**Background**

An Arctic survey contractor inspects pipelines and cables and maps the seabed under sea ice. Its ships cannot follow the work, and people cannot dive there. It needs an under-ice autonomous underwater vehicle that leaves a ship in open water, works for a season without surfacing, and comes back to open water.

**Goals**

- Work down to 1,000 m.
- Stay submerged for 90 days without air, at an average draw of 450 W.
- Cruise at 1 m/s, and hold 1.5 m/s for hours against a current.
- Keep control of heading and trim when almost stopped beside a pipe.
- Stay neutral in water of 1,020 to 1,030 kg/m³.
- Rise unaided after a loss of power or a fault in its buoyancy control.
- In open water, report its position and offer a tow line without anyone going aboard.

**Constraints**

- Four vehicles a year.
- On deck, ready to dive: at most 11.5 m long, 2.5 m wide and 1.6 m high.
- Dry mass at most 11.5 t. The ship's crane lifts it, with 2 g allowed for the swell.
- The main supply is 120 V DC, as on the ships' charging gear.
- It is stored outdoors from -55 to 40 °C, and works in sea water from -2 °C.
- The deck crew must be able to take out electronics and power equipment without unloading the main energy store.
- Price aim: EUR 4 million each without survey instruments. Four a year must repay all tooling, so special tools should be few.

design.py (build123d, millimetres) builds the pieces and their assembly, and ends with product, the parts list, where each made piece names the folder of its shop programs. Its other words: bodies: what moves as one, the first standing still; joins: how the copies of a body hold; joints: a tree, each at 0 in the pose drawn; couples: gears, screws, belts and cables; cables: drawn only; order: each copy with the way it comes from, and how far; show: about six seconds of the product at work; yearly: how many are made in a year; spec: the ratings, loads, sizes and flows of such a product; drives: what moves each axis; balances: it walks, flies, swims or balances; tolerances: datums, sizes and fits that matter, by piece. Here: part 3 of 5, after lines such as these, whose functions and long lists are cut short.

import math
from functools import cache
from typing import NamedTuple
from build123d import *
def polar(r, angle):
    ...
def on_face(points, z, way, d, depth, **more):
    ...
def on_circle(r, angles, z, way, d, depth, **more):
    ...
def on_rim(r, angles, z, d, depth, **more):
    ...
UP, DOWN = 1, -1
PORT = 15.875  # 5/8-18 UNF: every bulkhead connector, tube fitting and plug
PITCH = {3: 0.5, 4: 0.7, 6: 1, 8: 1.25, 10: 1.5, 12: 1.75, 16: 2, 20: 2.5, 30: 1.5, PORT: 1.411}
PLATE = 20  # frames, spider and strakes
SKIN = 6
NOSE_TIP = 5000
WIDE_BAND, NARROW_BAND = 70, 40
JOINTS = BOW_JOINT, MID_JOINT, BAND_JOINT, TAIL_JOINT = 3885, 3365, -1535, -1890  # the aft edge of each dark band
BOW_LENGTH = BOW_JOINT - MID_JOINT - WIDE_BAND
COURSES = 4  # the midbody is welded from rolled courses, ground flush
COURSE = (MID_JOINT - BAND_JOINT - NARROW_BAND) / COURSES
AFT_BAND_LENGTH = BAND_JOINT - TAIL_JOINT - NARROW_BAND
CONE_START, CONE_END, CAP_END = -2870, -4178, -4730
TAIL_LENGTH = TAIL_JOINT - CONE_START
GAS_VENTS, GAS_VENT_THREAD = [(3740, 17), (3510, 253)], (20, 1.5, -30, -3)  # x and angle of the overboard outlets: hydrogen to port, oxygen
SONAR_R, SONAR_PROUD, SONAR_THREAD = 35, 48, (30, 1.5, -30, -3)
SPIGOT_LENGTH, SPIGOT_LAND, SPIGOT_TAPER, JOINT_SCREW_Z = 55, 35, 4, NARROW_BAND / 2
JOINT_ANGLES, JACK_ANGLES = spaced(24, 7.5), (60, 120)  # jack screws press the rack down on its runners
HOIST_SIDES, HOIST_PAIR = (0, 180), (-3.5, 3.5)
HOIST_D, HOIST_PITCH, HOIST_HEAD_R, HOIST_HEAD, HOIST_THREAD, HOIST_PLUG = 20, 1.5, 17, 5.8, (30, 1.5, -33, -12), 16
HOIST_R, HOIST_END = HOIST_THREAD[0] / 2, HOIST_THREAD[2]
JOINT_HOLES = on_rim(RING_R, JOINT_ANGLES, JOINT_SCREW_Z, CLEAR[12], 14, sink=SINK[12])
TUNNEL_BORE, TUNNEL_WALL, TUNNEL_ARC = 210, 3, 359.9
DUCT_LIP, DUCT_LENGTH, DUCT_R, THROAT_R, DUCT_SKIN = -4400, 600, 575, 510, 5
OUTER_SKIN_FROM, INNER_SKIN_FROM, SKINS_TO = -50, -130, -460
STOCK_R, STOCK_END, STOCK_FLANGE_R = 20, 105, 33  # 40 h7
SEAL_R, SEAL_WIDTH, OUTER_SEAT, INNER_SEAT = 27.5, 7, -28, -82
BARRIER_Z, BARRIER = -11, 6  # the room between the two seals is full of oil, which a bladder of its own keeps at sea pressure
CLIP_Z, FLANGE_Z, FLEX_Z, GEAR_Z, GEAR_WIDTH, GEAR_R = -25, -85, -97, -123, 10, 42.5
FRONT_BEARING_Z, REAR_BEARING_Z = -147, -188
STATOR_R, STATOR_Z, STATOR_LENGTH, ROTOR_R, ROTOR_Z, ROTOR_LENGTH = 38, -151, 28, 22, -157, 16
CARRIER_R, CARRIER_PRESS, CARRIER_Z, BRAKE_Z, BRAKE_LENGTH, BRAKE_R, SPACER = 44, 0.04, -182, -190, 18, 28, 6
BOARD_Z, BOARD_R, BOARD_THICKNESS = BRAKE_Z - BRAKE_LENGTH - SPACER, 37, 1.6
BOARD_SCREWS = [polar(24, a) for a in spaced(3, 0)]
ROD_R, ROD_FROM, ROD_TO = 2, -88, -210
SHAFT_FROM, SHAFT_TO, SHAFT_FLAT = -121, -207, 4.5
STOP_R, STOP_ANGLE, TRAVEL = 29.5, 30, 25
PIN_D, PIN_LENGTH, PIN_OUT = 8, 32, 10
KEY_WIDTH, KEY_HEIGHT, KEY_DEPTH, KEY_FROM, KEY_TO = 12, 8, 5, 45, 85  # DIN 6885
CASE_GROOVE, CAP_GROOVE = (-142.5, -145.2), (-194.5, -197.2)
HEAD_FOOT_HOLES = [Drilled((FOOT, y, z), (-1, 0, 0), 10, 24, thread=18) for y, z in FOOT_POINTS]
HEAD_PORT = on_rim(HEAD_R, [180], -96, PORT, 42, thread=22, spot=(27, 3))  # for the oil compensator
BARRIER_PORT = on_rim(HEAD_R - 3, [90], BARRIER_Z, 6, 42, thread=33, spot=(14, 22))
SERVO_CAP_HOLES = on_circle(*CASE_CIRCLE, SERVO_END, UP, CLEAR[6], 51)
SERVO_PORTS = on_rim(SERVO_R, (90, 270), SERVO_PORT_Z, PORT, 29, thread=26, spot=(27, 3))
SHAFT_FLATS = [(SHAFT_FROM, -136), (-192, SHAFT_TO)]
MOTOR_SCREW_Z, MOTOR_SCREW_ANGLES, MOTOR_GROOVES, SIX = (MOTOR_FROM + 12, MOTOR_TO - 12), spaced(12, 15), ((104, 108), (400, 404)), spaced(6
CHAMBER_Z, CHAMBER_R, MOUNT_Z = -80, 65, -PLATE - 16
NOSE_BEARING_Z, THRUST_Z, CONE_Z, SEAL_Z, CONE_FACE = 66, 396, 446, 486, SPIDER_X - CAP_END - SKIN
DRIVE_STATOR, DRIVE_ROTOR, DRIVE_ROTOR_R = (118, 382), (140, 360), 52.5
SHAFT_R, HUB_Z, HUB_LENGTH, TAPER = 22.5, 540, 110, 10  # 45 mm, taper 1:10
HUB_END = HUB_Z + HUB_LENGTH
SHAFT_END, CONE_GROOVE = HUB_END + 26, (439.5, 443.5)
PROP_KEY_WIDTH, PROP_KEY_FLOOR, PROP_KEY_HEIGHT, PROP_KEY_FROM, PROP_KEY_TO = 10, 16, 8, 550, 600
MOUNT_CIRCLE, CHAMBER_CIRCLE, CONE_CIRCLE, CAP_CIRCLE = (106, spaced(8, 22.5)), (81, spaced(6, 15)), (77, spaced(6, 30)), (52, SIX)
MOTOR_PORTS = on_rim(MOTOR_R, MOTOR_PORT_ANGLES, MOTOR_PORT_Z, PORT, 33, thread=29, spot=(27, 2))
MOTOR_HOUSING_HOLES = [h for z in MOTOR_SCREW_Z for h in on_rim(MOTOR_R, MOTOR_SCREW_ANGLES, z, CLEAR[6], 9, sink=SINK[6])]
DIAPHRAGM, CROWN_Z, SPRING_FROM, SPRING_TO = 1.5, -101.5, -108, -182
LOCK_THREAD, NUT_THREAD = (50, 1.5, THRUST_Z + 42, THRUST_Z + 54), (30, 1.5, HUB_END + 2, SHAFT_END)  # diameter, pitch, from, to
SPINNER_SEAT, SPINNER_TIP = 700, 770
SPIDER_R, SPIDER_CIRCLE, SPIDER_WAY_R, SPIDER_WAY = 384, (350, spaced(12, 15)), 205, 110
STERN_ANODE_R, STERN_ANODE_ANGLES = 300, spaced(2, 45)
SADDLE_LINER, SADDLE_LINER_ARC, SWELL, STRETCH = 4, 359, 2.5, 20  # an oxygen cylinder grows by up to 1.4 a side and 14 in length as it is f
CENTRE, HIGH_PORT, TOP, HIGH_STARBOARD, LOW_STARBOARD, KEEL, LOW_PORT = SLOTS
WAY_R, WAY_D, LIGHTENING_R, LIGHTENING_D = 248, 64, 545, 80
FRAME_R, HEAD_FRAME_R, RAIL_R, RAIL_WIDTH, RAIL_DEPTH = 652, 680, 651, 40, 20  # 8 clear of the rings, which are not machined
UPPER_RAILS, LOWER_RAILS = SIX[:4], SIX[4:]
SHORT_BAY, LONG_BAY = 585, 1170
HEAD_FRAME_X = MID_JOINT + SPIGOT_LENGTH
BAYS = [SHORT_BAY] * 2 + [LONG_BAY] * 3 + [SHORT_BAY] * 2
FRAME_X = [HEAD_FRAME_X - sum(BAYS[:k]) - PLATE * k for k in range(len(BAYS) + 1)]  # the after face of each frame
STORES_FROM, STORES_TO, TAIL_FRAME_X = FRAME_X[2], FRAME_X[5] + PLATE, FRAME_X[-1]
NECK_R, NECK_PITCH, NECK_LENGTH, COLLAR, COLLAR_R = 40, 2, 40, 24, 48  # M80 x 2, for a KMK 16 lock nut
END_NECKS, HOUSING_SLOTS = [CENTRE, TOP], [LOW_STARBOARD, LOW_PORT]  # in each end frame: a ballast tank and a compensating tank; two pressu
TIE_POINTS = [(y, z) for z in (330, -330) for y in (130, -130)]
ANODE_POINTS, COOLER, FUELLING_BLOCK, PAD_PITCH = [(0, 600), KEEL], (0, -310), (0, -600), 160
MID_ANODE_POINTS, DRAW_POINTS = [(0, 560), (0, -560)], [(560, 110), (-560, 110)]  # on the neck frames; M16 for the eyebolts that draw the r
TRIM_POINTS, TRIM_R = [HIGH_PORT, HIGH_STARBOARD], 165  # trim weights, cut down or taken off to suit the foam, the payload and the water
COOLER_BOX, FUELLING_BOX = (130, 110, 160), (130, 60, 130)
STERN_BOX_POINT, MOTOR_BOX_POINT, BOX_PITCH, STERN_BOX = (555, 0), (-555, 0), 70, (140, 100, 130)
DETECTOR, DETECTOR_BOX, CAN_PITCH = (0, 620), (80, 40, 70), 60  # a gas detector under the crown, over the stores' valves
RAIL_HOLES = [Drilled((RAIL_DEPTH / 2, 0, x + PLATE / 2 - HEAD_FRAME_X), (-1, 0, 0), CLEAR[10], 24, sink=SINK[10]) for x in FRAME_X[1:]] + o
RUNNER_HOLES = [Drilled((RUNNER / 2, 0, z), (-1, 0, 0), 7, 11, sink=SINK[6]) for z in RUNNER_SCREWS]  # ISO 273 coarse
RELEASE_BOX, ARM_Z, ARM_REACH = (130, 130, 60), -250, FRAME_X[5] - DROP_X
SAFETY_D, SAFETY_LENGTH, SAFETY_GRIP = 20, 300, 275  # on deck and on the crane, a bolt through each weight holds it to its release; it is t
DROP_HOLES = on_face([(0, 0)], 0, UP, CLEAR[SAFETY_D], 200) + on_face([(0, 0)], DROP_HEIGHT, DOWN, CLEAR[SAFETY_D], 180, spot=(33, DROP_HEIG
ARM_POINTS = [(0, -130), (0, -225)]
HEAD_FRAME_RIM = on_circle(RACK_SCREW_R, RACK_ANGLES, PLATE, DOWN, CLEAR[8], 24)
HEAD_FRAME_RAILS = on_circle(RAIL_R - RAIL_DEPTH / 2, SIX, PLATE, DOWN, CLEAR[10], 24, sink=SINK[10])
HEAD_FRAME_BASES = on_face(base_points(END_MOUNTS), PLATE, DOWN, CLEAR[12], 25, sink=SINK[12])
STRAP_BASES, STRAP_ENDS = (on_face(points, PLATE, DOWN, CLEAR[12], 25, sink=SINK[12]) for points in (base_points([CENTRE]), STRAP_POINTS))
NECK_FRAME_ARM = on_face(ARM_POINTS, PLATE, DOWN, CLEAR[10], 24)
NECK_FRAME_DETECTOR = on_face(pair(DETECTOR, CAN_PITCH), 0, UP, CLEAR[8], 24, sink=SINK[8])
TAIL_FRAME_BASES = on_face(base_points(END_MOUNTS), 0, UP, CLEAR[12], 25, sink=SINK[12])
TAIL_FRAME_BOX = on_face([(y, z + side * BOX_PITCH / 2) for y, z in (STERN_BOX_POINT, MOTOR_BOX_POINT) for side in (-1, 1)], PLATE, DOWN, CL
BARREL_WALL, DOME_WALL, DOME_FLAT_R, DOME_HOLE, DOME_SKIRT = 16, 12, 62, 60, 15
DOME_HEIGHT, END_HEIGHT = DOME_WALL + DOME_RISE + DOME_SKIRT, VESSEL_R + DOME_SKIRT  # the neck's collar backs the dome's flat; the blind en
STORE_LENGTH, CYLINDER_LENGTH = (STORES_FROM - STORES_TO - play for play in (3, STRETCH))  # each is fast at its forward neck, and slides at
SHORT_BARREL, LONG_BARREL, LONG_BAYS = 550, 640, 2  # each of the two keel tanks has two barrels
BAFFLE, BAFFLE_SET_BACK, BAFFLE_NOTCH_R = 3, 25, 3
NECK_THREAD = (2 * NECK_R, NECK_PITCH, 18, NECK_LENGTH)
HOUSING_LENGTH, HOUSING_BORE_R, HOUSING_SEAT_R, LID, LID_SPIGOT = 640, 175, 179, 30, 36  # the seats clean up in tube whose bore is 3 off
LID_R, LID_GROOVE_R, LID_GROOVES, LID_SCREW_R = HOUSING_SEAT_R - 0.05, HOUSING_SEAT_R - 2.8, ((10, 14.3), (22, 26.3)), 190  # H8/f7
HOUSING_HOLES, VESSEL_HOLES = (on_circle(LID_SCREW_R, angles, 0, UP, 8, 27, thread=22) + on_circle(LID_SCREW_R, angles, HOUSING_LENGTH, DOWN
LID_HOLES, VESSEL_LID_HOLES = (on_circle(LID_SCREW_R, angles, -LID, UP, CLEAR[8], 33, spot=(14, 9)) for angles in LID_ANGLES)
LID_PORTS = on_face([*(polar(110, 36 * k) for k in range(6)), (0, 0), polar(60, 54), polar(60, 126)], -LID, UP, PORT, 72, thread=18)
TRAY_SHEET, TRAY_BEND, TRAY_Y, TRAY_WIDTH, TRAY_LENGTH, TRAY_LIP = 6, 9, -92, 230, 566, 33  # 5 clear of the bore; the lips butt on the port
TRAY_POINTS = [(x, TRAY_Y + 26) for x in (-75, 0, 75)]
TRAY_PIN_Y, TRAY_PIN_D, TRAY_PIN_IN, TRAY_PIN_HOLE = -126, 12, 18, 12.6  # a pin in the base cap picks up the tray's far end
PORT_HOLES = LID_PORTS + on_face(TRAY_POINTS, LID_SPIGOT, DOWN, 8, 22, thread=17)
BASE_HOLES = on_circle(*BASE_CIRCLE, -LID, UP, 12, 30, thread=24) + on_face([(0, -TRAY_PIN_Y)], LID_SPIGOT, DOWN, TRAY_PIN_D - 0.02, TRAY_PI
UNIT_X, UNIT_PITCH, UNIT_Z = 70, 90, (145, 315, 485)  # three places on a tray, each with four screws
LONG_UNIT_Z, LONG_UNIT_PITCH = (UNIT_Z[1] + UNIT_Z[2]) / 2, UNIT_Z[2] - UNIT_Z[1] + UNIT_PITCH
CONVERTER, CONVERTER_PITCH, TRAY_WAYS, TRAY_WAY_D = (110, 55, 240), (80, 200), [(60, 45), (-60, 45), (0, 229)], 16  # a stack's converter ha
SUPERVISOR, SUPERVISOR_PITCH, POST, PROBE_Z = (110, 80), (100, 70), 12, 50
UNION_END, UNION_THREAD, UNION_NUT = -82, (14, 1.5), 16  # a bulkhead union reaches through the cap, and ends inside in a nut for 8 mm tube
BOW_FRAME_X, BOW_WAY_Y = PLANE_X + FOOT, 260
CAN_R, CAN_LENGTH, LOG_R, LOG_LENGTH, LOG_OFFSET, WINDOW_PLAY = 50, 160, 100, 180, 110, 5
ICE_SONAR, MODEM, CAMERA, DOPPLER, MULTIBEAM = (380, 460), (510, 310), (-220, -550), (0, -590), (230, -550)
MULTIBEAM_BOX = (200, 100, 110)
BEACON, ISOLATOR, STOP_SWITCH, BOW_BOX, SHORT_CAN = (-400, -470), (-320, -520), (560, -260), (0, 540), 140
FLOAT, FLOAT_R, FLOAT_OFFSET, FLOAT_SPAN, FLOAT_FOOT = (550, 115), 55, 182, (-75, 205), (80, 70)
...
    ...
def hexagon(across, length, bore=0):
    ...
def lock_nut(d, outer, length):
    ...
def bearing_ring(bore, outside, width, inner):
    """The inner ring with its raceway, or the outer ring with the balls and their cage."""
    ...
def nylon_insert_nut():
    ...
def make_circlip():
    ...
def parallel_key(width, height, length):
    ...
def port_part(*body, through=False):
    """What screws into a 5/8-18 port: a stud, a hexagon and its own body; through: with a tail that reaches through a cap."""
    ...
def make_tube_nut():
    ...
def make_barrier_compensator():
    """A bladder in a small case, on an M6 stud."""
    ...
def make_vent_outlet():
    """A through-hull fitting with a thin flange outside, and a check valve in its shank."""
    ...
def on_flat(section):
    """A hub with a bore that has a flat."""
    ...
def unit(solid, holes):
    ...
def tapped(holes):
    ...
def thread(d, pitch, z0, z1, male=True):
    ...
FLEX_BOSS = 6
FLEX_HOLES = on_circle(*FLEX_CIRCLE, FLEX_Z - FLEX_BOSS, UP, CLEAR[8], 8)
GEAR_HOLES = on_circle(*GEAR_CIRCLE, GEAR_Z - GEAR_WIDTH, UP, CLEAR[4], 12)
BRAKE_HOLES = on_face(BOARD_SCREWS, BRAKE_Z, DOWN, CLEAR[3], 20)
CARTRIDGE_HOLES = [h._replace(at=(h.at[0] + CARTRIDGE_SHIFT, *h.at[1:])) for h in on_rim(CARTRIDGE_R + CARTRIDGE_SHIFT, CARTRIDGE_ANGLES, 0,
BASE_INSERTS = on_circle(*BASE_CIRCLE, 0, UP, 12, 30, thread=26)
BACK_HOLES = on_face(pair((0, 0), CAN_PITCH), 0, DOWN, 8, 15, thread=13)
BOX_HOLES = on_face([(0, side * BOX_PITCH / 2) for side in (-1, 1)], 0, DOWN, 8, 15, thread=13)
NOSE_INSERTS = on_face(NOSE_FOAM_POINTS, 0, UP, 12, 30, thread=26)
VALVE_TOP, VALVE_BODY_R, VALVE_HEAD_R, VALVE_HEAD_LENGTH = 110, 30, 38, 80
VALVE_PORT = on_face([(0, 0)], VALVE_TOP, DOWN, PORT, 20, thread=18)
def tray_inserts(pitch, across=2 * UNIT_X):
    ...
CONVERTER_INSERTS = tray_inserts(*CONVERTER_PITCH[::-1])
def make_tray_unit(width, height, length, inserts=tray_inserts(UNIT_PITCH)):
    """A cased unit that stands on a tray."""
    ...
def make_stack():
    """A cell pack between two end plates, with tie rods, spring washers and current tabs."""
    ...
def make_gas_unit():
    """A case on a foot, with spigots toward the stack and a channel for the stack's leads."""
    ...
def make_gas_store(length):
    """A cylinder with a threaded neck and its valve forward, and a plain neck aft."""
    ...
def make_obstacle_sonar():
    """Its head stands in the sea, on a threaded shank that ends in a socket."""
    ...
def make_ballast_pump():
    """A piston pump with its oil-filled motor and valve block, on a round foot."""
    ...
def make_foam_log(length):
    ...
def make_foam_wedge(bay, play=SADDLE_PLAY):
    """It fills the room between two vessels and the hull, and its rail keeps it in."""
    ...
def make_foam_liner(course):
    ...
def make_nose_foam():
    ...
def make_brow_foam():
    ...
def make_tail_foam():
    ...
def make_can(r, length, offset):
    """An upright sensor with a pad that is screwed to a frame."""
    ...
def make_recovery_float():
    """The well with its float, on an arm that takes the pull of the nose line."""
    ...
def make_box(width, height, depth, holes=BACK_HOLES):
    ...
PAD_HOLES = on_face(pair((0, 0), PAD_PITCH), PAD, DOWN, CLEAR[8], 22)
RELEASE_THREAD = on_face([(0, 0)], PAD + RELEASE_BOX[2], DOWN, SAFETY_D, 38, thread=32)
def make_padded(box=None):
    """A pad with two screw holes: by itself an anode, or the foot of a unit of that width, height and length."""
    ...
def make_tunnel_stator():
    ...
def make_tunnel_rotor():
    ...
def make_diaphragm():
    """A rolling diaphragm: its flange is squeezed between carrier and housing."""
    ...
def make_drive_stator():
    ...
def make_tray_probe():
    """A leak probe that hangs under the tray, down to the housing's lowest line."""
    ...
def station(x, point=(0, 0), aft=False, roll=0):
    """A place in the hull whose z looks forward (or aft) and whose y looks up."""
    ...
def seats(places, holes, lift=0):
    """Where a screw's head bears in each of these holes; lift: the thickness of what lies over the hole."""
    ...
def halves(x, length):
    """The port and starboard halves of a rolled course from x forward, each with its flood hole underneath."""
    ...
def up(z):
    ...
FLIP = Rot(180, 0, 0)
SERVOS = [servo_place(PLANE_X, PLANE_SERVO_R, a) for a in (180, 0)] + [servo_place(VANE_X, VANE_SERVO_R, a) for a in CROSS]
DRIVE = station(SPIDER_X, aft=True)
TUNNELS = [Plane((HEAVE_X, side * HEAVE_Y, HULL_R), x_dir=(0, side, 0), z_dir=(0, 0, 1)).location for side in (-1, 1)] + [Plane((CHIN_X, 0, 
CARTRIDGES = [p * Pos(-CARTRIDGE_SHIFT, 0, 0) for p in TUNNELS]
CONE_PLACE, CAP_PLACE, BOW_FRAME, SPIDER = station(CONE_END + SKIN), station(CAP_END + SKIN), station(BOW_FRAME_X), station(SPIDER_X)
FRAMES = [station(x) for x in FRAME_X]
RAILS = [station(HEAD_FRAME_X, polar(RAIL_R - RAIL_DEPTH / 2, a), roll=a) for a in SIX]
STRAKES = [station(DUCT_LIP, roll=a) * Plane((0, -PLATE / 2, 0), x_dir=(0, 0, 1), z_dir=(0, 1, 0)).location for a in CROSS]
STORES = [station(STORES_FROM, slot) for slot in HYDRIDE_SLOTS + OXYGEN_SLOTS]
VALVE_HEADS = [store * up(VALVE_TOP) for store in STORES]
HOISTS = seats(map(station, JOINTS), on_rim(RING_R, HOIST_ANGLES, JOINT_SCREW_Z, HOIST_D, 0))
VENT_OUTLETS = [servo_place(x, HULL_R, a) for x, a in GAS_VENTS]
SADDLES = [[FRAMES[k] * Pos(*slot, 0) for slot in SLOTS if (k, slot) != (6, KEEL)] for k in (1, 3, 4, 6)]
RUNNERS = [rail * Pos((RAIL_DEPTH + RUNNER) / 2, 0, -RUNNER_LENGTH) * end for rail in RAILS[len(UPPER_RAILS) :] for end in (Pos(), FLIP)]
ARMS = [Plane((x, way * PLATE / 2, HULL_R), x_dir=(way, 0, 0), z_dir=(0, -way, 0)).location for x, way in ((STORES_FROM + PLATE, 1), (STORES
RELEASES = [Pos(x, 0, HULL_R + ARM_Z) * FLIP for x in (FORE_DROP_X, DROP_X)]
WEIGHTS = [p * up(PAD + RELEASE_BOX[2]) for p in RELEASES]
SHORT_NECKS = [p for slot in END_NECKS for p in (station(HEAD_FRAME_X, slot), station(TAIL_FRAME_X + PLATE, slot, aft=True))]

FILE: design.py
LONG_NECKS = [station(STORES_FROM, KEEL), station(STORES_TO, KEEL, aft=True)]
TANK_NECKS, BARREL_LENGTHS = SHORT_NECKS + LONG_NECKS, [SHORT_BARREL] * len(SHORT_NECKS) + [LONG_BAYS * LONG_BARREL] * len(LONG_NECKS)
LONG_BARRELS = [p * up(-COLLAR - DOME_HEIGHT - k * LONG_BARREL) * Rot(0, 180, 0) for p in LONG_NECKS for k in range(LONG_BAYS)]
# Each housing's z runs from its port cap to its base cap: two fuel cells, battery, control, payload
HOUSING_SPAN = HOUSING_LENGTH + LID
STRAPS = [station(x, slot, aft) for x, aft in ((HEAD_FRAME_X + PLATE, False), (TAIL_FRAME_X, True)) for slot in HOUSING_SLOTS]
HOUSINGS = [p * up(-HOUSING_SPAN) for p in STRAPS] + [station(BOW_FRAME_X + PLATE + HOUSING_SPAN, aft=True)]
BASES = [h * up(HOUSING_LENGTH) * FLIP for h in HOUSINGS]
TRAYS = [h * up(LID_SPIGOT) for h in HOUSINGS]
CELLS, (BATTERY, CONTROL, PAYLOAD) = TRAYS[:2], TRAYS[2:]
LOGS = [station(HEAD_FRAME_X, slot, aft=True) for slot in (HIGH_PORT, HIGH_STARBOARD)] + [station(TAIL_FRAME_X + PLATE, slot) for slot in (HIGH_PORT, HIGH_STARBOARD)]
LINERS = [p * Rot(0, 0, a) for k in range(COURSES) for p in halves(MID_JOINT - (k + 1) * COURSE, COURSE) for a in LINER_ANGLES]
TAIL_LINERS = [p * Rot(0, 0, a) for p in halves(CONE_START, TAIL_LENGTH) for a in LINER_ANGLES]
PUMP = station(TAIL_FRAME_X + PLATE, KEEL)
TIES = [station(TAIL_FRAME_X, p, aft=True) for p in TIE_POINTS]
TIE_LENGTH, TIE_DEPTH = 1000, 20
ANODES = [station(HEAD_FRAME_X + PLATE, p) for p in ANODE_POINTS] + [SPIDER * Rot(0, 0, a - 90) * Pos(0, STERN_ANODE_R, 0) * FLIP for a in STERN_ANODE_ANGLES]
ANODES += [station(x, p, aft) for x, aft in ((STORES_FROM + PLATE, False), (STORES_TO - PLATE, True)) for p in MID_ANODE_POINTS]
COOLER_PLACE, FUELLING_PLACE = (station(HEAD_FRAME_X + PLATE, p) for p in (COOLER, FUELLING_BLOCK))
TRIMS = [station(HEAD_FRAME_X + PLATE, p) for p in TRIM_POINTS]
USED_WAYS = [SIX] * 2 + [[0, *SIX[3:]]] * (len(FRAMES) - 2)  # the two upper ways carry nothing aft of the stores' valves
WAYS = [f * Pos(*polar(WAY_R, a), 0) for f, angles in zip(FRAMES, USED_WAYS) for a in angles] + [BOW_FRAME * Pos(side * BOW_WAY_Y, 0, 0) for side in (1, -1)]


def on_tray(tray, z):
    return tray * Pos(0, TRAY_Y, z)


def port(housing, k):
    return seats([HOUSINGS[housing]], [LID_PORTS[k]])[0]


def wedges(bay, angles=SIX):
    return [station(x + WEDGE_PLAY + PLATE, roll=a) for x, length in zip(FRAME_X[1:], BAYS) if length == bay for a in angles]


TRAY_GROMMETS = [on_tray(t, z) * Pos(x, -TRAY_SHEET, 0) * Rot(-90, 0, 0) for t in CELLS for x, z in TRAY_WAYS]
SUPERVISOR_PLACE = on_tray(CONTROL, UNIT_Z[0]) * Rot(-90, 0, 0)
SHORT_UNITS = [*(on_tray(t, UNIT_Z[0]) for t in (*CELLS, BATTERY)), *(on_tray(CONTROL, z) for z in UNIT_Z[1:]), *(on_tray(PAYLOAD, z) for z in UNIT_Z)]
LONG_UNITS = [on_tray(t, LONG_UNIT_Z) for t in (*CELLS, BATTERY)]
CONVERTERS = [p * Pos(0, -TRAY_SHEET, 0) * Rot(0, 0, 180) for p in LONG_UNITS[:2]]
CAP_SCREWS = [seats([p], VESSEL_LID_HOLES if h < len(CELLS) else LID_HOLES) for ends in (HOUSINGS, BASES) for h, p in enumerate(ends)]
# What the ports of each cap carry, as (housing, port)
FEED_PORTS, COOLANT_PORTS, WATER_PORTS = [(0, 2), (0, 3), (1, 3), (1, 2)], [(0, 7), (0, 5), (1, 8), (1, 0)], [(0, 1), (1, 4)]
PIPE_PORTS = FEED_PORTS + COOLANT_PORTS
POWER_PORTS = [(0, 0), (1, 5), (2, 0), (2, 1), (2, 2), (2, 3), (2, 5), (2, 7), (3, 0), (3, 2), (4, 0)]
WIRE_PORTS = [(0, 4), (0, 8), (1, 1), (1, 7), (2, 4), (2, 8), (3, 1), (3, 3), (3, 4), (3, 5), (3, 7), (3, 8), (4, 1), (4, 4), (4, 5), (4, 6)]
BLANK_PORTS, RELIEF_PORTS = [(4, 2), (4, 7), (4, 8)], [(0, 6), (1, 6), (2, 6), (3, 6), (4, 3)]
SERVO_SOCKETS, (MOTOR_SOCKET, RESOLVER_SOCKET, OIL_PORT) = seats(SERVOS, SERVO_PORTS[:1]), seats([DRIVE], MOTOR_PORTS)
NECK_MOUTHS = [n * up(NECK_LENGTH) for n in TANK_NECKS]
CONNECTORS = [*SERVO_SOCKETS, RESOLVER_SOCKET, *(port(*k) for k in WIRE_PORTS)]
POWER_CONNECTORS = [MOTOR_SOCKET, *(port(*k) for k in POWER_PORTS)]
COMPENSATORS = seats(SERVOS, HEAD_PORT)
BARRIERS = seats(SERVOS, BARRIER_PORT)
UNIONS, UNION_PORTS = [port(*k) for k in PIPE_PORTS], PIPE_PORTS + WATER_PORTS
PLUGS = [*seats(SERVOS, SERVO_PORTS[1:]), OIL_PORT, *(port(*k) for k in BLANK_PORTS)]
SCREWS = {  # standard, thread, length, seats
    "Joint screw": ("ISO10642", 12, 30, seats(map(station, JOINTS), JOINT_HOLES)),
    "Jack screw, thread lock": ("ISO4026", 12, 25, seats(map(station, JOINTS[2:]), on_rim(RAIL_R + 25, JACK_ANGLES, JOINT_SCREW_Z, 12, 0))),
    "Tunnel screw, thread lock": ("ISO7380", 8, 12, seats(CARTRIDGES, CARTRIDGE_HOLES, TUNNEL_WALL + 0.1)),
    "Rail screw": ("ISO10642", 10, 40, seats(RAILS, RAIL_HOLES[:-1]) + seats(FRAMES[:1], HEAD_FRAME_RAILS)),
    "Rack screw": ("ISO4762", 8, 35, seats(FRAMES[:1], HEAD_FRAME_RIM)),
    "Runner screw": ("ISO10642", 6, 20, seats(RUNNERS, RUNNER_HOLES)),
    "Arm screw": ("ISO4762", 10, 40, seats(FRAMES[2:3], on_face(ARM_POINTS, 0, UP, 10, 0)) + seats(FRAMES[5:6], NECK_FRAME_ARM)),
    "Deck safety bolt": ("ISO4762", SAFETY_D, SAFETY_LENGTH, seats(WEIGHTS, DROP_HOLES[1:])),
    "Strap screw": ("ISO10642", 12, 40, seats(STRAPS, STRAP_BASES + STRAP_ENDS)),
    "Base screw": ("ISO10642", 12, 40, seats(FRAMES[:1], HEAD_FRAME_BASES) + seats(FRAMES[7:], TAIL_FRAME_BASES) + seats([BOW_FRAME], BOW_FRAME_LOADS + BOW_FRAME_FLOAT)),
    "Pad screw": ("ISO4762", 8, 35, seats([COOLER_PLACE, FUELLING_PLACE, *ANODES, *RELEASES, *TRIMS], PAD_HOLES)),
    "Cap screw": ("ISO4762", 8, 40, sum(CAP_SCREWS, [])),
    "Tray screw, thread lock": ("ISO4762", 8, 20, seats(TRAYS, on_face(TRAY_POINTS, TRAY_SHEET, DOWN, 8, 0))),
    "Unit screw, thread lock": ("ISO4762", 6, 16, seats(SHORT_UNITS, tray_inserts(UNIT_PITCH), TRAY_SHEET) + seats(LONG_UNITS, tray_inserts(LONG_UNIT_PITCH), TRAY_SHEET) + seats(CONVERTERS, CONVERTER_INSERTS, TRAY_SHEET)),
    "Post foot screw": ("ISO4762", 3, 10, seats([SUPERVISOR_PLACE], on_face(four(*SUPERVISOR_PITCH), -TRAY_SHEET, UP, 3, 0))),
    "Post screw": ("ISO4762", 3, 6, seats([SUPERVISOR_PLACE], on_face(four(*SUPERVISOR_PITCH), POST + BOARD_THICKNESS, DOWN, 3, 0))),
    "Sensor screw": ("ISO10642", 8, 30, seats([BOW_FRAME], BOW_FRAME_UNITS) + seats(FRAMES[7:], TAIL_FRAME_BOX) + seats(FRAMES[2:3], NECK_FRAME_DETECTOR)),
    "Spline screw": ("ISO4762", 4, 20, seats(SERVOS, GEAR_HOLES)),
    "Flexspline screw, thread lock": ("ISO4762", 8, 16, seats(SERVOS, FLEX_HOLES)),
    "Brake screw": ("ISO4762", 3, 30, seats(SERVOS, on_face(BOARD_SCREWS, BOARD_Z - BOARD_THICKNESS, UP, 3, 0))),
    "Case screw": ("ISO4762", 6, 120, seats(SERVOS, SERVO_CAP_HOLES)),
    "Foot screw": ("ISO4762", 10, 35, seats(SERVOS, HEAD_FOOT_HOLES, PLATE)),
    "Plane screw, thread lock": ("ISO10642", 8, 20, seats(SERVOS[:2], PLANE_HOLES)),
    "Vane screw, thread lock": ("ISO10642", 10, 40, seats(SERVOS[2:], VANE_HOLES)),
    "Spider screw, thread lock": ("ISO4762", 10, 25, seats([CONE_PLACE], on_circle(*SPIDER_CIRCLE, 0, DOWN, 10, 0))),
    "Motor screw": ("ISO10642", 6, 16, seats([DRIVE], MOTOR_HOUSING_HOLES)),
    "Cone screw": ("ISO4762", 8, 30, seats([DRIVE], on_circle(*CONE_CIRCLE, CONE_Z + 16, DOWN, 8, 0))),
    "Diaphragm screw": ("ISO4762", 6, 25, seats([DRIVE], on_circle(*CHAMBER_CIRCLE, CHAMBER_Z - 12, UP, 6, 0))),
    "Thruster screw": ("ISO4762", 10, 35, seats([DRIVE], on_circle(*MOUNT_CIRCLE, MOUNT_Z, UP, 10, 0))),
    "Tail cap screw, thread lock": ("ISO7380", 8, 20, seats([CAP_PLACE], TAIL_CAP_HOLES)),
    "Spinner screw, thread lock": ("ISO4762", 10, 40, [DRIVE * up(SPINNER_SEAT)]),
}


def screws(name):
    *size, places = SCREWS[name]
    return [p * screw(*size) for p in places]


if __name__ == "__main__":
    socket_ring, spigot_ring, hoop, mid_shell, aft_band_shell, tail_shell = make_socket_ring(), make_spigot_ring(), make_hoop(), make_shell(COURSE), make_aft_band_shell(), make_shell(TAIL_LENGTH)
    wide_band, narrow_band, heave_tunnel, strake = make_band(WIDE_BAND), make_band(NARROW_BAND), make_heave_tunnel(), make_strake()
    duct_outer, duct_inner = make_duct_skin(duct_outer_face()), make_duct_skin(duct_inner_face())
    neck_frame, saddle_frame, saddle_liner, rail, runner, shim = make_neck_frame(), make_saddle_frame(), make_saddle_liner(), make_rail(), make_runner(), make_joint_shim()
    store, cylinder, foam_log = make_gas_store(STORE_LENGTH), make_gas_store(CYLINDER_LENGTH), make_foam_log(FOAM_LOG_LENGTH)
    tank_dome, tank_end, tank_neck, short_barrel, long_barrel, baffle = make_tank_dome(), make_tank_end(), make_tank_neck(), make_barrel(SHORT_BARREL), make_barrel(LONG_BARREL), make_baffle()
    housing, base_cap, port_cap, tray = make_housing(HOUSING_HOLES), make_cap(LID_HOLES + BASE_HOLES), make_cap(LID_HOLES + PORT_HOLES), make_tray()
    vessel, vessel_base_cap, vessel_port_cap = make_housing(VESSEL_HOLES), make_cap(VESSEL_LID_HOLES + BASE_HOLES), make_cap(VESSEL_LID_HOLES + PORT_HOLES)
    tray_pin = turned([(0, -TRAY_PIN_IN), (TRAY_PIN_D / 2, -TRAY_PIN_IN, 0.8), (TRAY_PIN_D / 2, 8), (2, TRAY_PIN_IN), (0, TRAY_PIN_IN)])
    head, case, carrier, servo_cap, stock = make_servo_head(), make_servo_case(), make_servo_carrier(), make_servo_cap(), make_stock()
    rotor_shaft, bush, rod, driver_board, plane, vane = make_rotor_shaft(), make_bush(), make_encoder_rod(), make_driver_board(), make_bow_plane(), make_stern_vane()
    circular_spline = turned([(31.8, GEAR_Z), (GEAR_R - 0.02, GEAR_Z, 0.5), (GEAR_R - 0.02, GEAR_Z - GEAR_WIDTH, 0.5), (31.8, GEAR_Z - GEAR_WIDTH)], GEAR_HOLES)
    flexspline = turned([(10, FLEX_Z), (21, FLEX_Z), (21, FLEX_Z - 2), (31.5, FLEX_Z - 2, 0.5), (31.5, GEAR_Z - GEAR_WIDTH), (30.5, GEAR_Z - GEAR_WIDTH), (30.5, FLEX_Z - 3), (21, FLEX_Z - 3), (21, FLEX_Z - FLEX_BOSS), (10, FLEX_Z - FLEX_BOSS)], FLEX_HOLES)
    wave_generator = on_flat([(0, SHAFT_FROM), (11, SHAFT_FROM), (11, GEAR_Z - 1), (30.3, GEAR_Z - 1), (30.3, GEAR_Z - GEAR_WIDTH), (9, GEAR_Z - GEAR_WIDTH), (9, SHAFT_FLATS[0][1]), (0, SHAFT_FLATS[0][1])])
    brake = turned([(9.5, BRAKE_Z), (BRAKE_R, BRAKE_Z), (BRAKE_R, BRAKE_Z - BRAKE_LENGTH), (9.5, BRAKE_Z - BRAKE_LENGTH), (9.5, -205), (20.5, -205), (20.5, -201), (9.5, -201)], BRAKE_HOLES)
    brake_disc = on_flat([(0, SHAFT_FLATS[1][0]), (9, SHAFT_FLATS[1][0]), (9, -201.2), (20, -201.2), (20, -204.8), (9, -204.8), (9, SHAFT_TO), (0, SHAFT_TO)])
    stator, rotor = ring(ROTOR_R + 0.5, STATOR_R, STATOR_LENGTH, STATOR_Z - STATOR_LENGTH), ring(7.5, ROTOR_R, ROTOR_LENGTH, ROTOR_Z - ROTOR_LENGTH)
    small_inner, small_outer, thrust_inner, thrust_outer = (bearing_ring(*size, inner) for size in ((12, 24, 6), (50, 90, 20)) for inner in (True, False))
    # The inner seal opens to the servo's oil and holds its 0.5 bar; the outer one opens to the sea, with oil at sea pressure behind it
    lip_seal = turned([(STOCK_R - 0.1, 0), (SEAL_R + 0.12, 0), (SEAL_R + 0.12, SEAL_WIDTH, 0.5), (26, SEAL_WIDTH), (26, 2), (22, 2), (22, 6), (STOCK_R - 0.1, 5)])
    circlip, stop_pin, magnet = make_circlip(), turned([(0, 0), (PIN_D / 2, 0, 0.8), (PIN_D / 2, PIN_LENGTH, 0.8), (0, PIN_LENGTH)]), turned([(0, 0), (2, 0), (2, 2), (0, 2)])
    stock_key, spacer, post = parallel_key(KEY_WIDTH, KEY_HEIGHT, KEY_TO - KEY_FROM), ring(1.6, 3, SPACER), hexagon(5.5, POST, 3)
    connector, fitting = port_part((8, 9), (10, 9), (10, 48, 3)), port_part((6, 9), (6, 14), (8, 14), (8, 30, 1))
    power_connector, water_outlet = port_part((8, 9), (11, 9), (11, 48, 3)), port_part((8, 9), (10, 9), (10, 45, 3), through=True)
    union, tube_nut, barrier = port_part((6, 9), (6, 14), (8, 14), (8, 30, 1), through=True), make_tube_nut(), make_barrier_compensator()
    valve_head = port_part((8, 9), (VALVE_HEAD_R, 9, 3), (VALVE_HEAD_R, VALVE_HEAD_LENGTH, 3))
    blank, relief_valve, compensator = port_part(), port_part((9, 9), (9, 24, 1)), port_part((8, 9), (20, 9, 2), (20, 69, 3))
    grommet = turned([(28, 0, 1), (WAY_D / 2 + 0.3, 0, 1), (WAY_D / 2 + 0.3, PLATE), (35, PLATE), (35, PLATE + 3, 1), (28, PLATE + 3, 2)])
    tray_grommet = turned([(6, 0, 0.5), (TRAY_WAY_D / 2 + 0.2, 0, 0.5), (TRAY_WAY_D / 2 + 0.2, TRAY_SHEET), (10, TRAY_SHEET), (10, TRAY_SHEET + 2, 0.5), (6, TRAY_SHEET + 2, 1)])

    neck_nut, tunnel_stator, tunnel_rotor = lock_nut(2 * NECK_R, 105, 18), make_tunnel_stator(), make_tunnel_rotor()
    short_wedge, long_wedge, keel_wedge, nose_foam, tail_foam = make_foam_wedge(SHORT_BAY), make_foam_wedge(LONG_BAY, SWELL), make_foam_wedge(LONG_BAY), make_nose_foam(), make_tail_foam()
    tie_rod, tie_washer, tie_nut = turned([(0, 0), (8, 0, 1), (8, TIE_LENGTH, 1), (0, TIE_LENGTH)]), ring(8.5, 25, 3), nylon_insert_nut()
    stack, gas_unit, can, anode, probe = make_stack(), make_gas_unit(), make_can(CAN_R, CAN_LENGTH, CAN_R + 10), make_padded(), make_tray_probe()
    short_can, converter = make_can(SMALL_CAN_R, SHORT_CAN, SMALL_OFFSET), make_tray_unit(*CONVERTER, CONVERTER_INSERTS)
    liner, tail_liner, trim_weight = make_foam_liner(COURSE), make_foam_liner(TAIL_LENGTH), make_trim_weight()
    hoist_socket, dip_tube, strap, vane_stock, vent_outlet = make_hoist_socket(), make_dip_tube(), make_housing_strap(), make_vane_stock(), make_vent_outlet()
    release_arm, release, drop_weight, vent_nut = make_release_arm(), unit(make_padded(RELEASE_BOX), RELEASE_THREAD), make_drop_weight(), lock_nut(GAS_VENT_THREAD[0], 32, 8)
    assembly = Compound(children=[
        station(NOSE_TIP - SKIN, aft=True) * make_nose_shell(),  # Nose shell-1
        station(BOW_JOINT - BOW_LENGTH) * make_bow_shell(True),  # Port bow shell-1
        station(BOW_JOINT - BOW_LENGTH) * make_bow_shell(False),  # Starboard bow shell-1
        halves(MID_JOINT - COURSE, COURSE)[0] * make_fore_shell(True),  # Port fore shell-1
        halves(MID_JOINT - COURSE, COURSE)[1] * make_fore_shell(False),  # Starboard fore shell-1
        *[p * mid_shell for k in range(1, COURSES) for p in halves(MID_JOINT - (k + 1) * COURSE, COURSE)],  # Midbody shell
        *[p * aft_band_shell for p in halves(BAND_JOINT - AFT_BAND_LENGTH, AFT_BAND_LENGTH)],  # Aft band shell
        *[p * tail_shell for p in halves(CONE_START, TAIL_LENGTH)],  # Tail shell
        CONE_PLACE * make_tail_cone(),  # Tail cone-1
        CAP_PLACE * make_tail_cap(),  # Tail cap-1
        *[station(x) * socket_ring for x in JOINTS],  # Socket ring
        *[station(x) * spigot_ring for x in JOINTS],  # Spigot ring
        *[station(x, roll=a) * shim for x in JOINTS for a in (0, 180)],  # Joint shim
        *[station(x) * hoop for x in [*(MID_JOINT - k * COURSE for k in range(1, COURSES)), CONE_START]],  # Hoop
        *screws("Joint screw"),  # Joint screw
        *screws("Jack screw, thread lock"),  # Jack screw, thread lock
        *[p * hoist_socket for p in HOISTS],  # Hoist socket
        *[p * up(HOIST_HEAD) * screw("ISO4026", HOIST_D, HOIST_PLUG) for p in HOISTS],  # Hoist plug
        *[station(x, roll=a) * wide_band for x in JOINTS[:2] for a in HOIST_SIDES],  # Wide band
        *[station(x, roll=a) * narrow_band for x in JOINTS[2:] for a in HOIST_SIDES],  # Narrow band
        *[p * heave_tunnel for p in TUNNELS[:2]],  # Heave tunnel
        TUNNELS[2] * make_chin_tunnel(),  # Chin tunnel-1
        *[p * tunnel_stator for p in CARTRIDGES],  # Tunnel thruster stator
        *[p * tunnel_rotor for p in CARTRIDGES],  # Tunnel thruster rotor
        *screws("Tunnel screw, thread lock"),  # Tunnel screw, thread lock
        *[p * strake for p in STRAKES],  # Strake
        station(DUCT_LIP) * make_duct_nose(),  # Duct nose ring-1
        station(DUCT_LIP) * make_duct_tail(),  # Duct tail ring-1
        *[station(DUCT_LIP + SKINS_TO, roll=a) * duct_outer for a in (0, 180)],  # Duct outer skin
        *[station(DUCT_LIP + SKINS_TO, roll=a) * duct_inner for a in (0, 180)],  # Duct inner skin
        # Rack
        FRAMES[0] * make_head_frame(),  # Head frame-1
        *[FRAMES[k] * neck_frame for k in (2, 5)],  # Neck frame
        *[FRAMES[k] * saddle_frame for k in (1, 3, 4, 6)],  # Saddle frame
        FRAMES[7] * make_tail_frame(),  # Tail frame-1
        *[p * grommet for p in WAYS],  # Grommet
        *[p * saddle_liner for saddles in SADDLES for p in saddles],  # Saddle liner
        *[p * rail for p in RAILS],  # Rail
        *screws("Rail screw"),  # Rail screw
        *[p * runner for p in RUNNERS],  # Runner
        *screws("Runner screw"),  # Runner screw
        *screws("Rack screw"),  # Rack screw
        *[p * store for p in STORES[:3]],  # Hydride store
        *[p * cylinder for p in STORES[3:]],  # Oxygen cylinder
        *[p * valve_head for p in VALVE_HEADS[:3]],  # Hydrogen regulator
        *[p * valve_head for p in VALVE_HEADS[3:]],  # Oxygen regulator
        station(STORES_FROM + PLATE, DETECTOR, aft=True) * make_box(*DETECTOR_BOX),  # Gas detector-1
        *[p * tank_neck for p in TANK_NECKS],  # Tank neck
        *[p * dip_tube for p in TANK_NECKS],  # Dip tube
        *[p * up(-COLLAR - DOME_WALL) * FLIP * tank_dome for p in TANK_NECKS],  # Tank dome
        *[p * up(-COLLAR - DOME_HEIGHT) * FLIP * short_barrel for p in SHORT_NECKS],  # Short tank barrel
        *[p * up(DOME_WALL - COLLAR - DOME_HEIGHT - length - END_HEIGHT) * tank_end for p, length in zip(TANK_NECKS, BARREL_LENGTHS)],  # Tank end
        *[p * long_barrel for p in LONG_BARRELS],  # Long tank barrel
        *[p * up(LONG_BARREL - BAFFLE_SET_BACK) * baffle for p in LONG_BARRELS[::LONG_BAYS]],  # Baffle
        *[p * up(PLATE) * neck_nut for p in TANK_NECKS + STORES],  # Neck nut
        PUMP * make_ballast_pump(),  # Ballast pump-1
        *[p * release_arm for p in ARMS],  # Release arm
        *screws("Arm screw"),  # Arm screw
        *[p * release for p in RELEASES],  # Weight release
        *[p * drop_weight for p in WEIGHTS],  # Drop weight
        *screws("Deck safety bolt"),  # Deck safety bolt
        *[p * liner for p in LINERS],  # Foam liner
        *[p * tail_liner for p in TAIL_LINERS],  # Tail foam liner
        *[p * foam_log for p in LOGS],  # Foam log
        station(HEAD_FRAME_X, KEEL, aft=True) * make_foam_log(KEEL_LOG_LENGTH),  # Keel foam log-1
        *[p * short_wedge for p in wedges(SHORT_BAY)],  # Short foam wedge
        *[p * long_wedge for p in wedges(LONG_BAY, UPPER_RAILS)],  # Long foam wedge
        *[p * keel_wedge for p in wedges(LONG_BAY, LOWER_RAILS)],  # Keel foam wedge
        *[station(BOW_FRAME_X + PLATE, roll=a) * nose_foam for a in (0, 180)],  # Nose foam
        station(BOW_FRAME_X + PLATE + NOSE_FOAM_LENGTH) * make_brow_foam(),  # Brow foam-1
        *[station(TAIL_FRAME_X, aft=True, roll=a) * tail_foam for a in (0, 180)],  # Tail foam
        *[p * up(-TIE_DEPTH) * tie_rod for p in TIES],  # Tie rod
        *[p * up(TIE_SEAT) * tie_washer for p in TIES],  # Tie washer
        *[p * up(TIE_SEAT + 3) * tie_nut for p in TIES],  # Tie nut
        *screws("Base screw"),  # Base screw
        COOLER_PLACE * make_padded(COOLER_BOX),  # Cooler-1
        FUELLING_PLACE * make_padded(FUELLING_BOX),  # Fuelling block-1
        *[p * anode for p in ANODES],  # Anode
        *[p * trim_weight for p in TRIMS],  # Trim weight
        *screws("Pad screw"),  # Pad screw
        station(TAIL_FRAME_X, STERN_BOX_POINT) * make_box(*STERN_BOX, BOX_HOLES),  # Stern junction box-1
        station(TAIL_FRAME_X, MOTOR_BOX_POINT) * make_box(*STERN_BOX, BOX_HOLES),  # Motor junction box-1
        # Pressure housings
        *[p * vessel for p in HOUSINGS[:2]],  # Power vessel
        *[p * housing for p in HOUSINGS[2:]],  # Housing
        *[p * vessel_port_cap for p in HOUSINGS[:2]],  # Vessel port cap
        *[p * port_cap for p in HOUSINGS[2:]],  # Housing port cap
        *[p * vessel_base_cap for p in BASES[:2]],  # Vessel base cap
        *[p * base_cap for p in BASES[2:]],  # Housing base cap
        *[p * up(sum(g) / 2) * o_ring(HOUSING_SEAT_R - 1.4, 3.53) for p in HOUSINGS + BASES for g in LID_GROOVES],  # Cap O-ring
        *screws("Cap screw"),  # Cap screw
        *[p * strap for p in STRAPS],  # Housing strap
        *screws("Strap screw"),  # Strap screw
        *[p * tray for p in TRAYS],  # Tray
        *[p * tray_grommet for p in TRAY_GROMMETS],  # Tray grommet
        *[p * Pos(0, -TRAY_PIN_Y, LID_SPIGOT) * tray_pin for p in BASES],  # Tray pin
        *screws("Tray screw, thread lock"),  # Tray screw, thread lock
        *[p * probe for p in TRAYS],  # Leak probe
        *[p * stack for p in LONG_UNITS[:2]],  # Fuel cell stack
        *[p * converter for p in CONVERTERS],  # Stack converter
        LONG_UNITS[2] * make_tray_unit(210, 220, 314, tray_inserts(LONG_UNIT_PITCH)),  # Battery-1
        *[p * gas_unit for p in SHORT_UNITS[:2]],  # Gas unit
        SHORT_UNITS[2] * make_tray_unit(200, 190, 140),  # Power unit-1
        SHORT_UNITS[3] * make_tray_unit(180, 80, 140),  # Mission computer-1
        SHORT_UNITS[4] * make_tray_unit(190, 150, 140),  # Propeller inverter-1
        SHORT_UNITS[5] * make_tray_unit(180, 70, 140),  # Bow converter-1
        SHORT_UNITS[6] * make_tray_unit(160, 120, 120),  # Gyro-1
        SHORT_UNITS[7] * make_tray_unit(180, 170, 140),  # Survey computer-1
        *screws("Unit screw, thread lock"),  # Unit screw, thread lock
        SUPERVISOR_PLACE * up(POST) * make_supervisor_board(),  # Supervisor board-1
        *[SUPERVISOR_PLACE * Pos(p) * post for p in four(*SUPERVISOR_PITCH)],  # Board post
        *screws("Post screw"),  # Post screw
        *screws("Post foot screw"),  # Post foot screw
        *[p * connector for p in CONNECTORS],  # Connector
        *[p * power_connector for p in POWER_CONNECTORS],  # Power connector
        *[port(*k) * water_outlet for k in WATER_PORTS],  # Water outlet
        *[p * fitting for p in NECK_MOUTHS],  # Tube fitting
        *[p * union for p in UNIONS],  # Bulkhead union
        *[port(*k) * up(UNION_END - 4) * tube_nut for k in UNION_PORTS],  # Tube nut
        *[p * blank for p in PLUGS],  # Plug
        *[port(*k) * relief_valve for k in RELIEF_PORTS],  # Relief valve
        # Bow frame and sensors
        BOW_FRAME * make_bow_frame(),  # Bow frame-1
        station(NOSE_TIP) * make_obstacle_sonar(),  # Obstacle sonar-1
        station(NOSE_TIP - SKIN - 9) * lock_nut(SONAR_THREAD[0], 45, 9),  # Sonar nut-1
        station(BOW_FRAME_X, PROBE) * make_can(PROBE_R, PROBE_LENGTH, SMALL_OFFSET),  # Depth and salinity probe-1
        station(BOW_FRAME_X, DECK_SOCKET) * make_can(SMALL_CAN_R, CAN_LENGTH, SMALL_OFFSET),  # Deck socket-1
        station(BOW_FRAME_X, ICE_SONAR) * can,  # Ice sonar-1
        station(BOW_FRAME_X, MODEM) * can,  # Acoustic modem-1
        station(BOW_FRAME_X, CAMERA) * can,  # Camera-1
        station(BOW_FRAME_X, DOPPLER) * make_can(LOG_R, LOG_LENGTH, LOG_OFFSET),  # Doppler log-1
        station(BOW_FRAME_X, MULTIBEAM) * make_box(*MULTIBEAM_BOX),  # Multibeam sonar-1
        station(BOW_FRAME_X, BEACON) * short_can,  # Acoustic beacon-1
        station(BOW_FRAME_X, FLOAT) * make_recovery_float(),  # Recovery float-1
        station(BOW_FRAME_X, ISOLATOR) * short_can,  # Isolator plug-1
        *[p * vent_outlet for p in VENT_OUTLETS],  # Vent outlet
        *[p * up(-SKIN - 8.2) * vent_nut for p in VENT_OUTLETS],  # Vent nut
        station(BOW_FRAME_X, STOP_SWITCH) * make_box(90, 50, 40),  # Stop switch-1
        station(BOW_FRAME_X, BOW_BOX) * make_box(360, 110, 110),  # Bow junction box-1
        *screws("Sensor screw"),  # Sensor screw
        # Six servos, with the planes and vanes
        *[p * head for p in SERVOS],  # Servo head
        *[p * case for p in SERVOS],  # Servo case
        *[p * carrier for p in SERVOS],  # Servo carrier
        *[p * servo_cap for p in SERVOS],  # Servo cap
        *[p * stock for p in SERVOS[:2]],  # Stock
        *[p * vane_stock for p in SERVOS[2:]],  # Vane stock
        *[p * place * bush for p in SERVOS for place in (up(OUTER_SEAT), up(INNER_SEAT) * FLIP)],  # Stock bush
        *[p * up(BARRIER_Z) * facing * up(BARRIER / 2) * lip_seal for p in SERVOS for facing in (FLIP, Pos())],  # Lip seal
        *[p * up(CLIP_Z + 0.05) * circlip for p in SERVOS],  # Circlip
        *[p * Pos(STOP_R, 0, INNER_SEAT - PIN_OUT) * stop_pin for p in SERVOS],  # Stop pin
        *[p * circular_spline for p in SERVOS],  # Circular spline
        *[p * flexspline for p in SERVOS],  # Flexspline
        *[p * wave_generator for p in SERVOS],  # Wave generator
        *screws("Spline screw"),  # Spline screw
        *screws("Flexspline screw, thread lock"),  # Flexspline screw, thread lock
        *[p * rotor_shaft for p in SERVOS],  # Rotor shaft
        *[p * stator for p in SERVOS],  # Servo stator
        *[p * rotor for p in SERVOS],  # Servo rotor
        *[p * up(z) * small_inner for p in SERVOS for z in (FRONT_BEARING_Z, REAR_BEARING_Z)],  # Rotor bearing inner ring
        *[p * up(z) * small_outer for p in SERVOS for z in (FRONT_BEARING_Z, REAR_BEARING_Z)],  # Rotor bearing outer ring
        *[p * brake for p in SERVOS],  # Brake
        *[p * brake_disc for p in SERVOS],  # Brake disc
        *[p * up(ROD_TO) * rod for p in SERVOS],  # Encoder rod
        *[p * up(ROD_TO - 2) * magnet for p in SERVOS],  # Encoder magnet
        *[p * Pos(*at, BOARD_Z) * spacer for p in SERVOS for at in BOARD_SCREWS],  # Board spacer
        *[p * up(BOARD_Z) * FLIP * driver_board for p in SERVOS],  # Driver board
        *screws("Brake screw"),  # Brake screw
        *[p * up(sum(g) / 2) * o_ring(44.2, 2) for p in SERVOS for g in (CASE_GROOVE, CAP_GROOVE)],  # Servo O-ring
        *screws("Case screw"),  # Case screw
        *screws("Foot screw"),  # Foot screw
        *[p * compensator for p in COMPENSATORS],  # Servo compensator
        *[p * barrier for p in BARRIERS],  # Seal compensator
        *[p * Pos(STOCK_R - KEY_DEPTH, 0, (KEY_FROM + KEY_TO) / 2) * stock_key for p in SERVOS[:2]],  # Stock key
        *[p * plane for p in SERVOS[:2]],  # Bow plane
        *[p * vane for p in SERVOS[2:]],  # Stern vane
        *screws("Plane screw, thread lock"),  # Plane screw, thread lock
        *screws("Vane screw, thread lock"),  # Vane screw, thread lock
        # Thruster
        SPIDER * make_spider(),  # Spider-1
        *screws("Spider screw, thread lock"),  # Spider screw, thread lock
        DRIVE * make_front_carrier(),  # Front carrier-1
        DRIVE * make_motor_housing(),  # Motor housing-1
        DRIVE * make_rear_carrier(),  # Rear carrier-1
        DRIVE * make_output_cone(),  # Output cone-1
        DRIVE * make_diaphragm_housing(),  # Diaphragm housing-1
        DRIVE * make_diaphragm(),  # Diaphragm-1
        DRIVE * make_piston(),  # Diaphragm piston-1
        DRIVE * up(SPRING_TO) * make_spring(),  # Diaphragm spring-1
        DRIVE * make_drive_stator(),  # Propeller motor stator-1
        DRIVE * ring(27.5, DRIVE_ROTOR_R, DRIVE_ROTOR[1] - DRIVE_ROTOR[0], DRIVE_ROTOR[0]),  # Propeller motor rotor-1
        DRIVE * make_propeller_shaft(),  # Propeller shaft-1
        DRIVE * up(NOSE_BEARING_Z) * bearing_ring(40, 80, 18, True),  # Front bearing inner ring-1
        DRIVE * up(NOSE_BEARING_Z) * bearing_ring(40, 80, 18, False),  # Front bearing outer ring-1
        *[DRIVE * up(THRUST_Z + 20 * k) * thrust_inner for k in (0, 1)],  # Thrust bearing inner ring
        *[DRIVE * up(THRUST_Z + 20 * k) * thrust_outer for k in (0, 1)],  # Thrust bearing outer ring
        DRIVE * up(THRUST_Z + 40) * lock_nut(50, 70, 14),  # Bearing nut-1
        DRIVE * turned([(SHAFT_R - 0.04, LOCK_THREAD[3]), (31.5, LOCK_THREAD[3], 1), (31.5, 466), (28, 466), (28, 478), (30, 478), (30, SEAL_Z), (SHAFT_R - 0.04, SEAL_Z)]),  # Shaft seal head-1
        DRIVE * ring(SHAFT_R + 1, 34.01, 12, SEAL_Z),  # Shaft seal seat-1
        DRIVE * up(CONE_FACE - 12.2) * bearing_ring(45, 68, 12, True),  # Wet bearing inner ring-1
        DRIVE * up(CONE_FACE - 12.2) * bearing_ring(45, 68, 12, False),  # Wet bearing outer ring-1
        *[DRIVE * up(sum(g) / 2) * o_ring(81.8, 3) for g in MOTOR_GROOVES],  # Motor O-ring
        DRIVE * up(sum(CONE_GROOVE) / 2) * o_ring(43.8, 3),  # Cone O-ring-1
        *screws("Motor screw"),  # Motor screw
        *screws("Cone screw"),  # Cone screw
        *screws("Diaphragm screw"),  # Diaphragm screw
        *screws("Thruster screw"),  # Thruster screw
        *screws("Tail cap screw, thread lock"),  # Tail cap screw, thread lock
        DRIVE * Pos(PROP_KEY_FLOOR, 0, (PROP_KEY_FROM + PROP_KEY_TO) / 2) * parallel_key(PROP_KEY_WIDTH, PROP_KEY_HEIGHT, PROP_KEY_TO - PROP_KEY_FROM),  # Propeller key-1
        DRIVE * up(HUB_Z) * make_propeller(),  # Propeller-1
        DRIVE * up(HUB_END) * lock_nut(30, 49, 20),  # Propeller nut-1
        DRIVE * make_spinner(),  # Spinner-1
        *screws("Spinner screw, thread lock"),  # Spinner screw, thread lock
    ])


# Pieces

MARINE, WROUGHT, STAINLESS, TITANIUM, ACETAL = "aluminium 5052-H32", "aluminium 6061-T6", "stainless steel 316", "titanium grade 2", "acetal (POM)"
MADE = {  # on hull and rails, "aluminium" is a metallic epoxy paint
    (MARINE, "aluminium"): ["Nose shell", "Port bow shell", "Starboard bow shell", "Midbody shell", "Aft band shell", "Tail shell", "Tail cone", "Tail cap", "Heave tunnel", "Chin tunnel", "Strake", "Duct outer skin", "Duct inner skin", "Bow frame", "Tray", "Joint shim", "Port fore shell", "Starboard fore shell"],
    (WROUGHT, "aluminium"): ["Socket ring", "Spigot ring", "Hoop", "Duct nose ring", "Duct tail ring", "Head frame", "Neck frame", "Saddle frame", "Tail frame", "Rail", "Spider", "Servo carrier", "Release arm", "Housing strap"],
    (WROUGHT, "dark grey aluminium"): ["Housing", "Housing port cap", "Housing base cap", "Power vessel", "Vessel port cap", "Vessel base cap", "Servo head", "Servo case", "Servo cap", "Front carrier", "Motor housing", "Rear carrier", "Output cone", "Diaphragm housing"],
    (WROUGHT, "#76819f paint"): ["Bow plane", "Stern vane"],
    (TITANIUM, "grey paint"): ["Tank neck", "Tank dome", "Tank end", "Short tank barrel", "Long tank barrel"],  # painted, so that they draw no current from the aluminium
    (TITANIUM, "titanium"): ["Baffle", "Dip tube"],
    ("mild steel S235", "dark grey paint"): ["Drop weight", "Trim weight"],
    ("phenolic laminate", "brown plastic"): ["Runner"],
    (STAINLESS, "stainless steel"): ["Stock", "Vane stock", "Rotor shaft", "Encoder rod", "Propeller shaft"],
    (STAINLESS, "black paint"): ["Hoist socket"],
    (ACETAL, "black plastic"): ["Diaphragm piston", "Spinner"],
    ("nickel alloy C-276", "stainless steel"): ["Diaphragm spring"],  # it lies in sea water, out of sight
    ("rubber EPDM", "black rubber"): ["Wide band", "Narrow band", "Saddle liner"],
    ("phosphor bronze", "bronze"): ["Stock bush", "Propeller"],
    ("FR4", "green plastic"): ["Driver board", "Supervisor board"],
}


def bought(name, finish="stainless steel", grams=None, threads=(), material=None, **more):
    return {"bought": name, "finish": finish, **({"grams": grams} if grams else {}), **({"threads": threads} if threads else {}), **({"material": material} if material else {}), **more}


def foam(name, litres, holes=()):
    """Cast to shape, with its inserts, by a maker of buoyancy foam."""
    return bought(f"syntactic buoyancy {name}, rated 1000 m", "light grey plastic", round(litres * FOAM_DENSITY * 1000, -2), tapped(holes), "rigid epoxy with hollow glass microspheres")

STUD, NECK_STUD = thread(PORT, PITCH[PORT], -13, 0), thread(*NECK_THREAD)
GEAR_SET, SERVO_MOTOR, BRAKE = "strain wave reducer set, size 25, 100:1", "frameless brushless motor 76 mm, 48 V 150 W, 1.1 N m, with Hall sensors", "spring-applied brake 24 V, 1.2 N m"
DRIVE_MOTOR, RIM_THRUSTER = "frameless brushless motor 164 mm, 120 V 2.5 kW, 80 N m, oil-immersed, with Hall sensors and resolver", "rim-driven tunnel thruster 210 mm, 120 V 800 W, with driver and encoder"
SHAFT_SEAL = "mechanical shaft seal 45 x 68, silicon carbide"
pieces = {name: {"folder": name.lower().replace(" ", "_"), "material": material, "finish": finish} for (material, finish), names in MADE.items() for name in names}
pieces["Tank neck"]["threads"] = NECK_STUD
pieces["Hoist socket"]["threads"] = thread(*HOIST_THREAD) + thread(HOIST_D, HOIST_PITCH, HOIST_HEAD, HOIST_END, False)
pieces["Propeller shaft"]["threads"] = thread(*LOCK_THREAD) + thread(*NUT_THREAD)
pieces |= {name: bought(f"{kind} M{d}x{length}", material=STAINLESS) for name, (kind, d, length, _) in SCREWS.items()}
for name in ("Spline screw", "Flexspline screw, thread lock"):  # class 12.9, in oil
    pieces[name] |= {"material": "alloy steel 42CrMo4", "finish": "blackened steel"}
pieces["Deck safety bolt"]["finish"] = "red paint"
UNION_STUDS = STUD + thread(*UNION_THREAD, UNION_END, UNION_END + 15)
pieces |= {
    "Hoist plug": bought(f"headless plug M{HOIST_D} x {HOIST_PITCH} x {HOIST_PLUG}", "black plastic", threads=thread(HOIST_D, HOIST_PITCH, -HOIST_PLUG, 0), material=ACETAL),
    "Tunnel thruster stator": bought(RIM_THRUSTER, "black plastic", 4200, tapped(CARTRIDGE_HOLES)),
    "Tunnel thruster rotor": bought(RIM_THRUSTER, "black plastic", 1100),
    "Hydride store": bought("metal hydride hydrogen store 400 x 3550, 18 kg of hydrogen, 330000 Wh, rated 1000 m, with a coolant coil from neck to neck, valve and piped burst disc", "grey paint", 1190000, NECK_STUD + tapped(VALVE_PORT)),
    "Oxygen cylinder": bought("composite oxygen cylinder 400 x 3530, 350 bar, 145 kg of oxygen, rated 1000 m, with valve and piped burst disc", "#2b5fa8 paint", 330000, NECK_STUD + tapped(VALVE_PORT)),
    "Hydrogen regulator": bought("hydrogen regulator, 3 bar absolute, with normally closed valve 24 V 2.4 W, flow fuse and filling check valve, rated 1000 m, on a 5/8-18 stud", grams=1400, threads=STUD, material=STAINLESS),
    "Oxygen regulator": bought("oxygen regulator in Monel, 350 to 3 bar absolute, with normally closed valve 24 V 2.4 W, flow fuse and filling check valve, rated 1000 m, on a 5/8-18 stud", grams=1500, threads=STUD),
    "Gas detector": bought("hydrogen and oxygen detector for air and water, 24 V 1 W, with CAN, rated 1000 m", "black plastic", 400, tapped(BACK_HOLES)),
    "Vent outlet": bought("through-hull gas vent with check valve and hose coupling, M20 x 1.5", "grey plastic", 60, thread(*GAS_VENT_THREAD)),
    "Vent nut": bought("lock nut KMK 4, M20 x 1.5, with locking insert", threads=thread(*GAS_VENT_THREAD[:2], 0, 8, False), material=STAINLESS),
    "Neck nut": bought("lock nut KMK 16, M80 x 2, with locking insert", threads=thread(*NECK_THREAD[:2], 0, 18, False), material=STAINLESS),
    "Ballast pump": bought("seawater piston pump 120 V 750 W, 3 L/min at 120 bar, with strainer, and a normally closed valve, a 20 bar relief valve and a pressure sensor on each of six outlets", "dark grey paint", 62000, tapped(BASE_INSERTS)),
    "Weight release": bought("drop weight release: switched permanent magnet, 4 kN, with own cell, depth switch set to 1020 m, and timer, rated 2000 m", "black plastic", 4500, tapped(RELEASE_THREAD)),
    "Foam liner": foam("liner", 32.5),
    "Tail foam liner": foam("liner, tail", 25.4),
    "Foam log": foam("log", 125.6, BASE_INSERTS),
    "Keel foam log": foam("log, keel", 93, BASE_INSERTS),
    "Short foam wedge": foam("wedge, short", 29.9),
    "Long foam wedge": foam("wedge, long", 58.5),
    "Keel foam wedge": foam("wedge, keel", 59.8),  # it fits closely, and backs a runner's rail
    "Nose foam": foam("block, nose", 410, NOSE_INSERTS),
    "Brow foam": foam("block, brow", 112),
    "Tail foam": foam("block, tail", 679),
    "Tie rod": bought(f"double-end stud M16 x {TIE_LENGTH}", threads=thread(16, PITCH[16], 0, TIE_DEPTH) + thread(16, PITCH[16], TIE_SEAT - 10, TIE_LENGTH), material=STAINLESS),
    "Tie washer": bought("washer ISO 7093, 17 x 50 x 3", material=STAINLESS),
    "Tie nut": bought("ISO7040 M16", material=STAINLESS),
    "Anode": bought("bolt-on zinc anode 220 x 60 x 20", "zinc", material="zinc"),
    "Cooler": bought("sea-water cooler, 4 kW, with thermostatic bypass, rated 1000 m", "titanium", 5500, material=TITANIUM),
    "Fuelling block": bought("valve block with keyed self-sealing couplings for hydrogen, oxygen, and the flow and return of a deck chiller", grams=6500, material=STAINLESS),
    "Grommet": bought(f"flanged grommet {WAY_D} x 56 x {PLATE}", "black rubber", material="rubber EPDM"),
    "Tray grommet": bought(f"flanged grommet {TRAY_WAY_D} x 12 x {TRAY_SHEET}", "black rubber", material="rubber EPDM"),
    "Stern junction box": bought("oil-filled subsea junction box with compensating bladder, fuses, 120 ohm CAN terminator and 7 keyed wet-mate sockets", "black plastic", 3200, tapped(BOX_HOLES)),
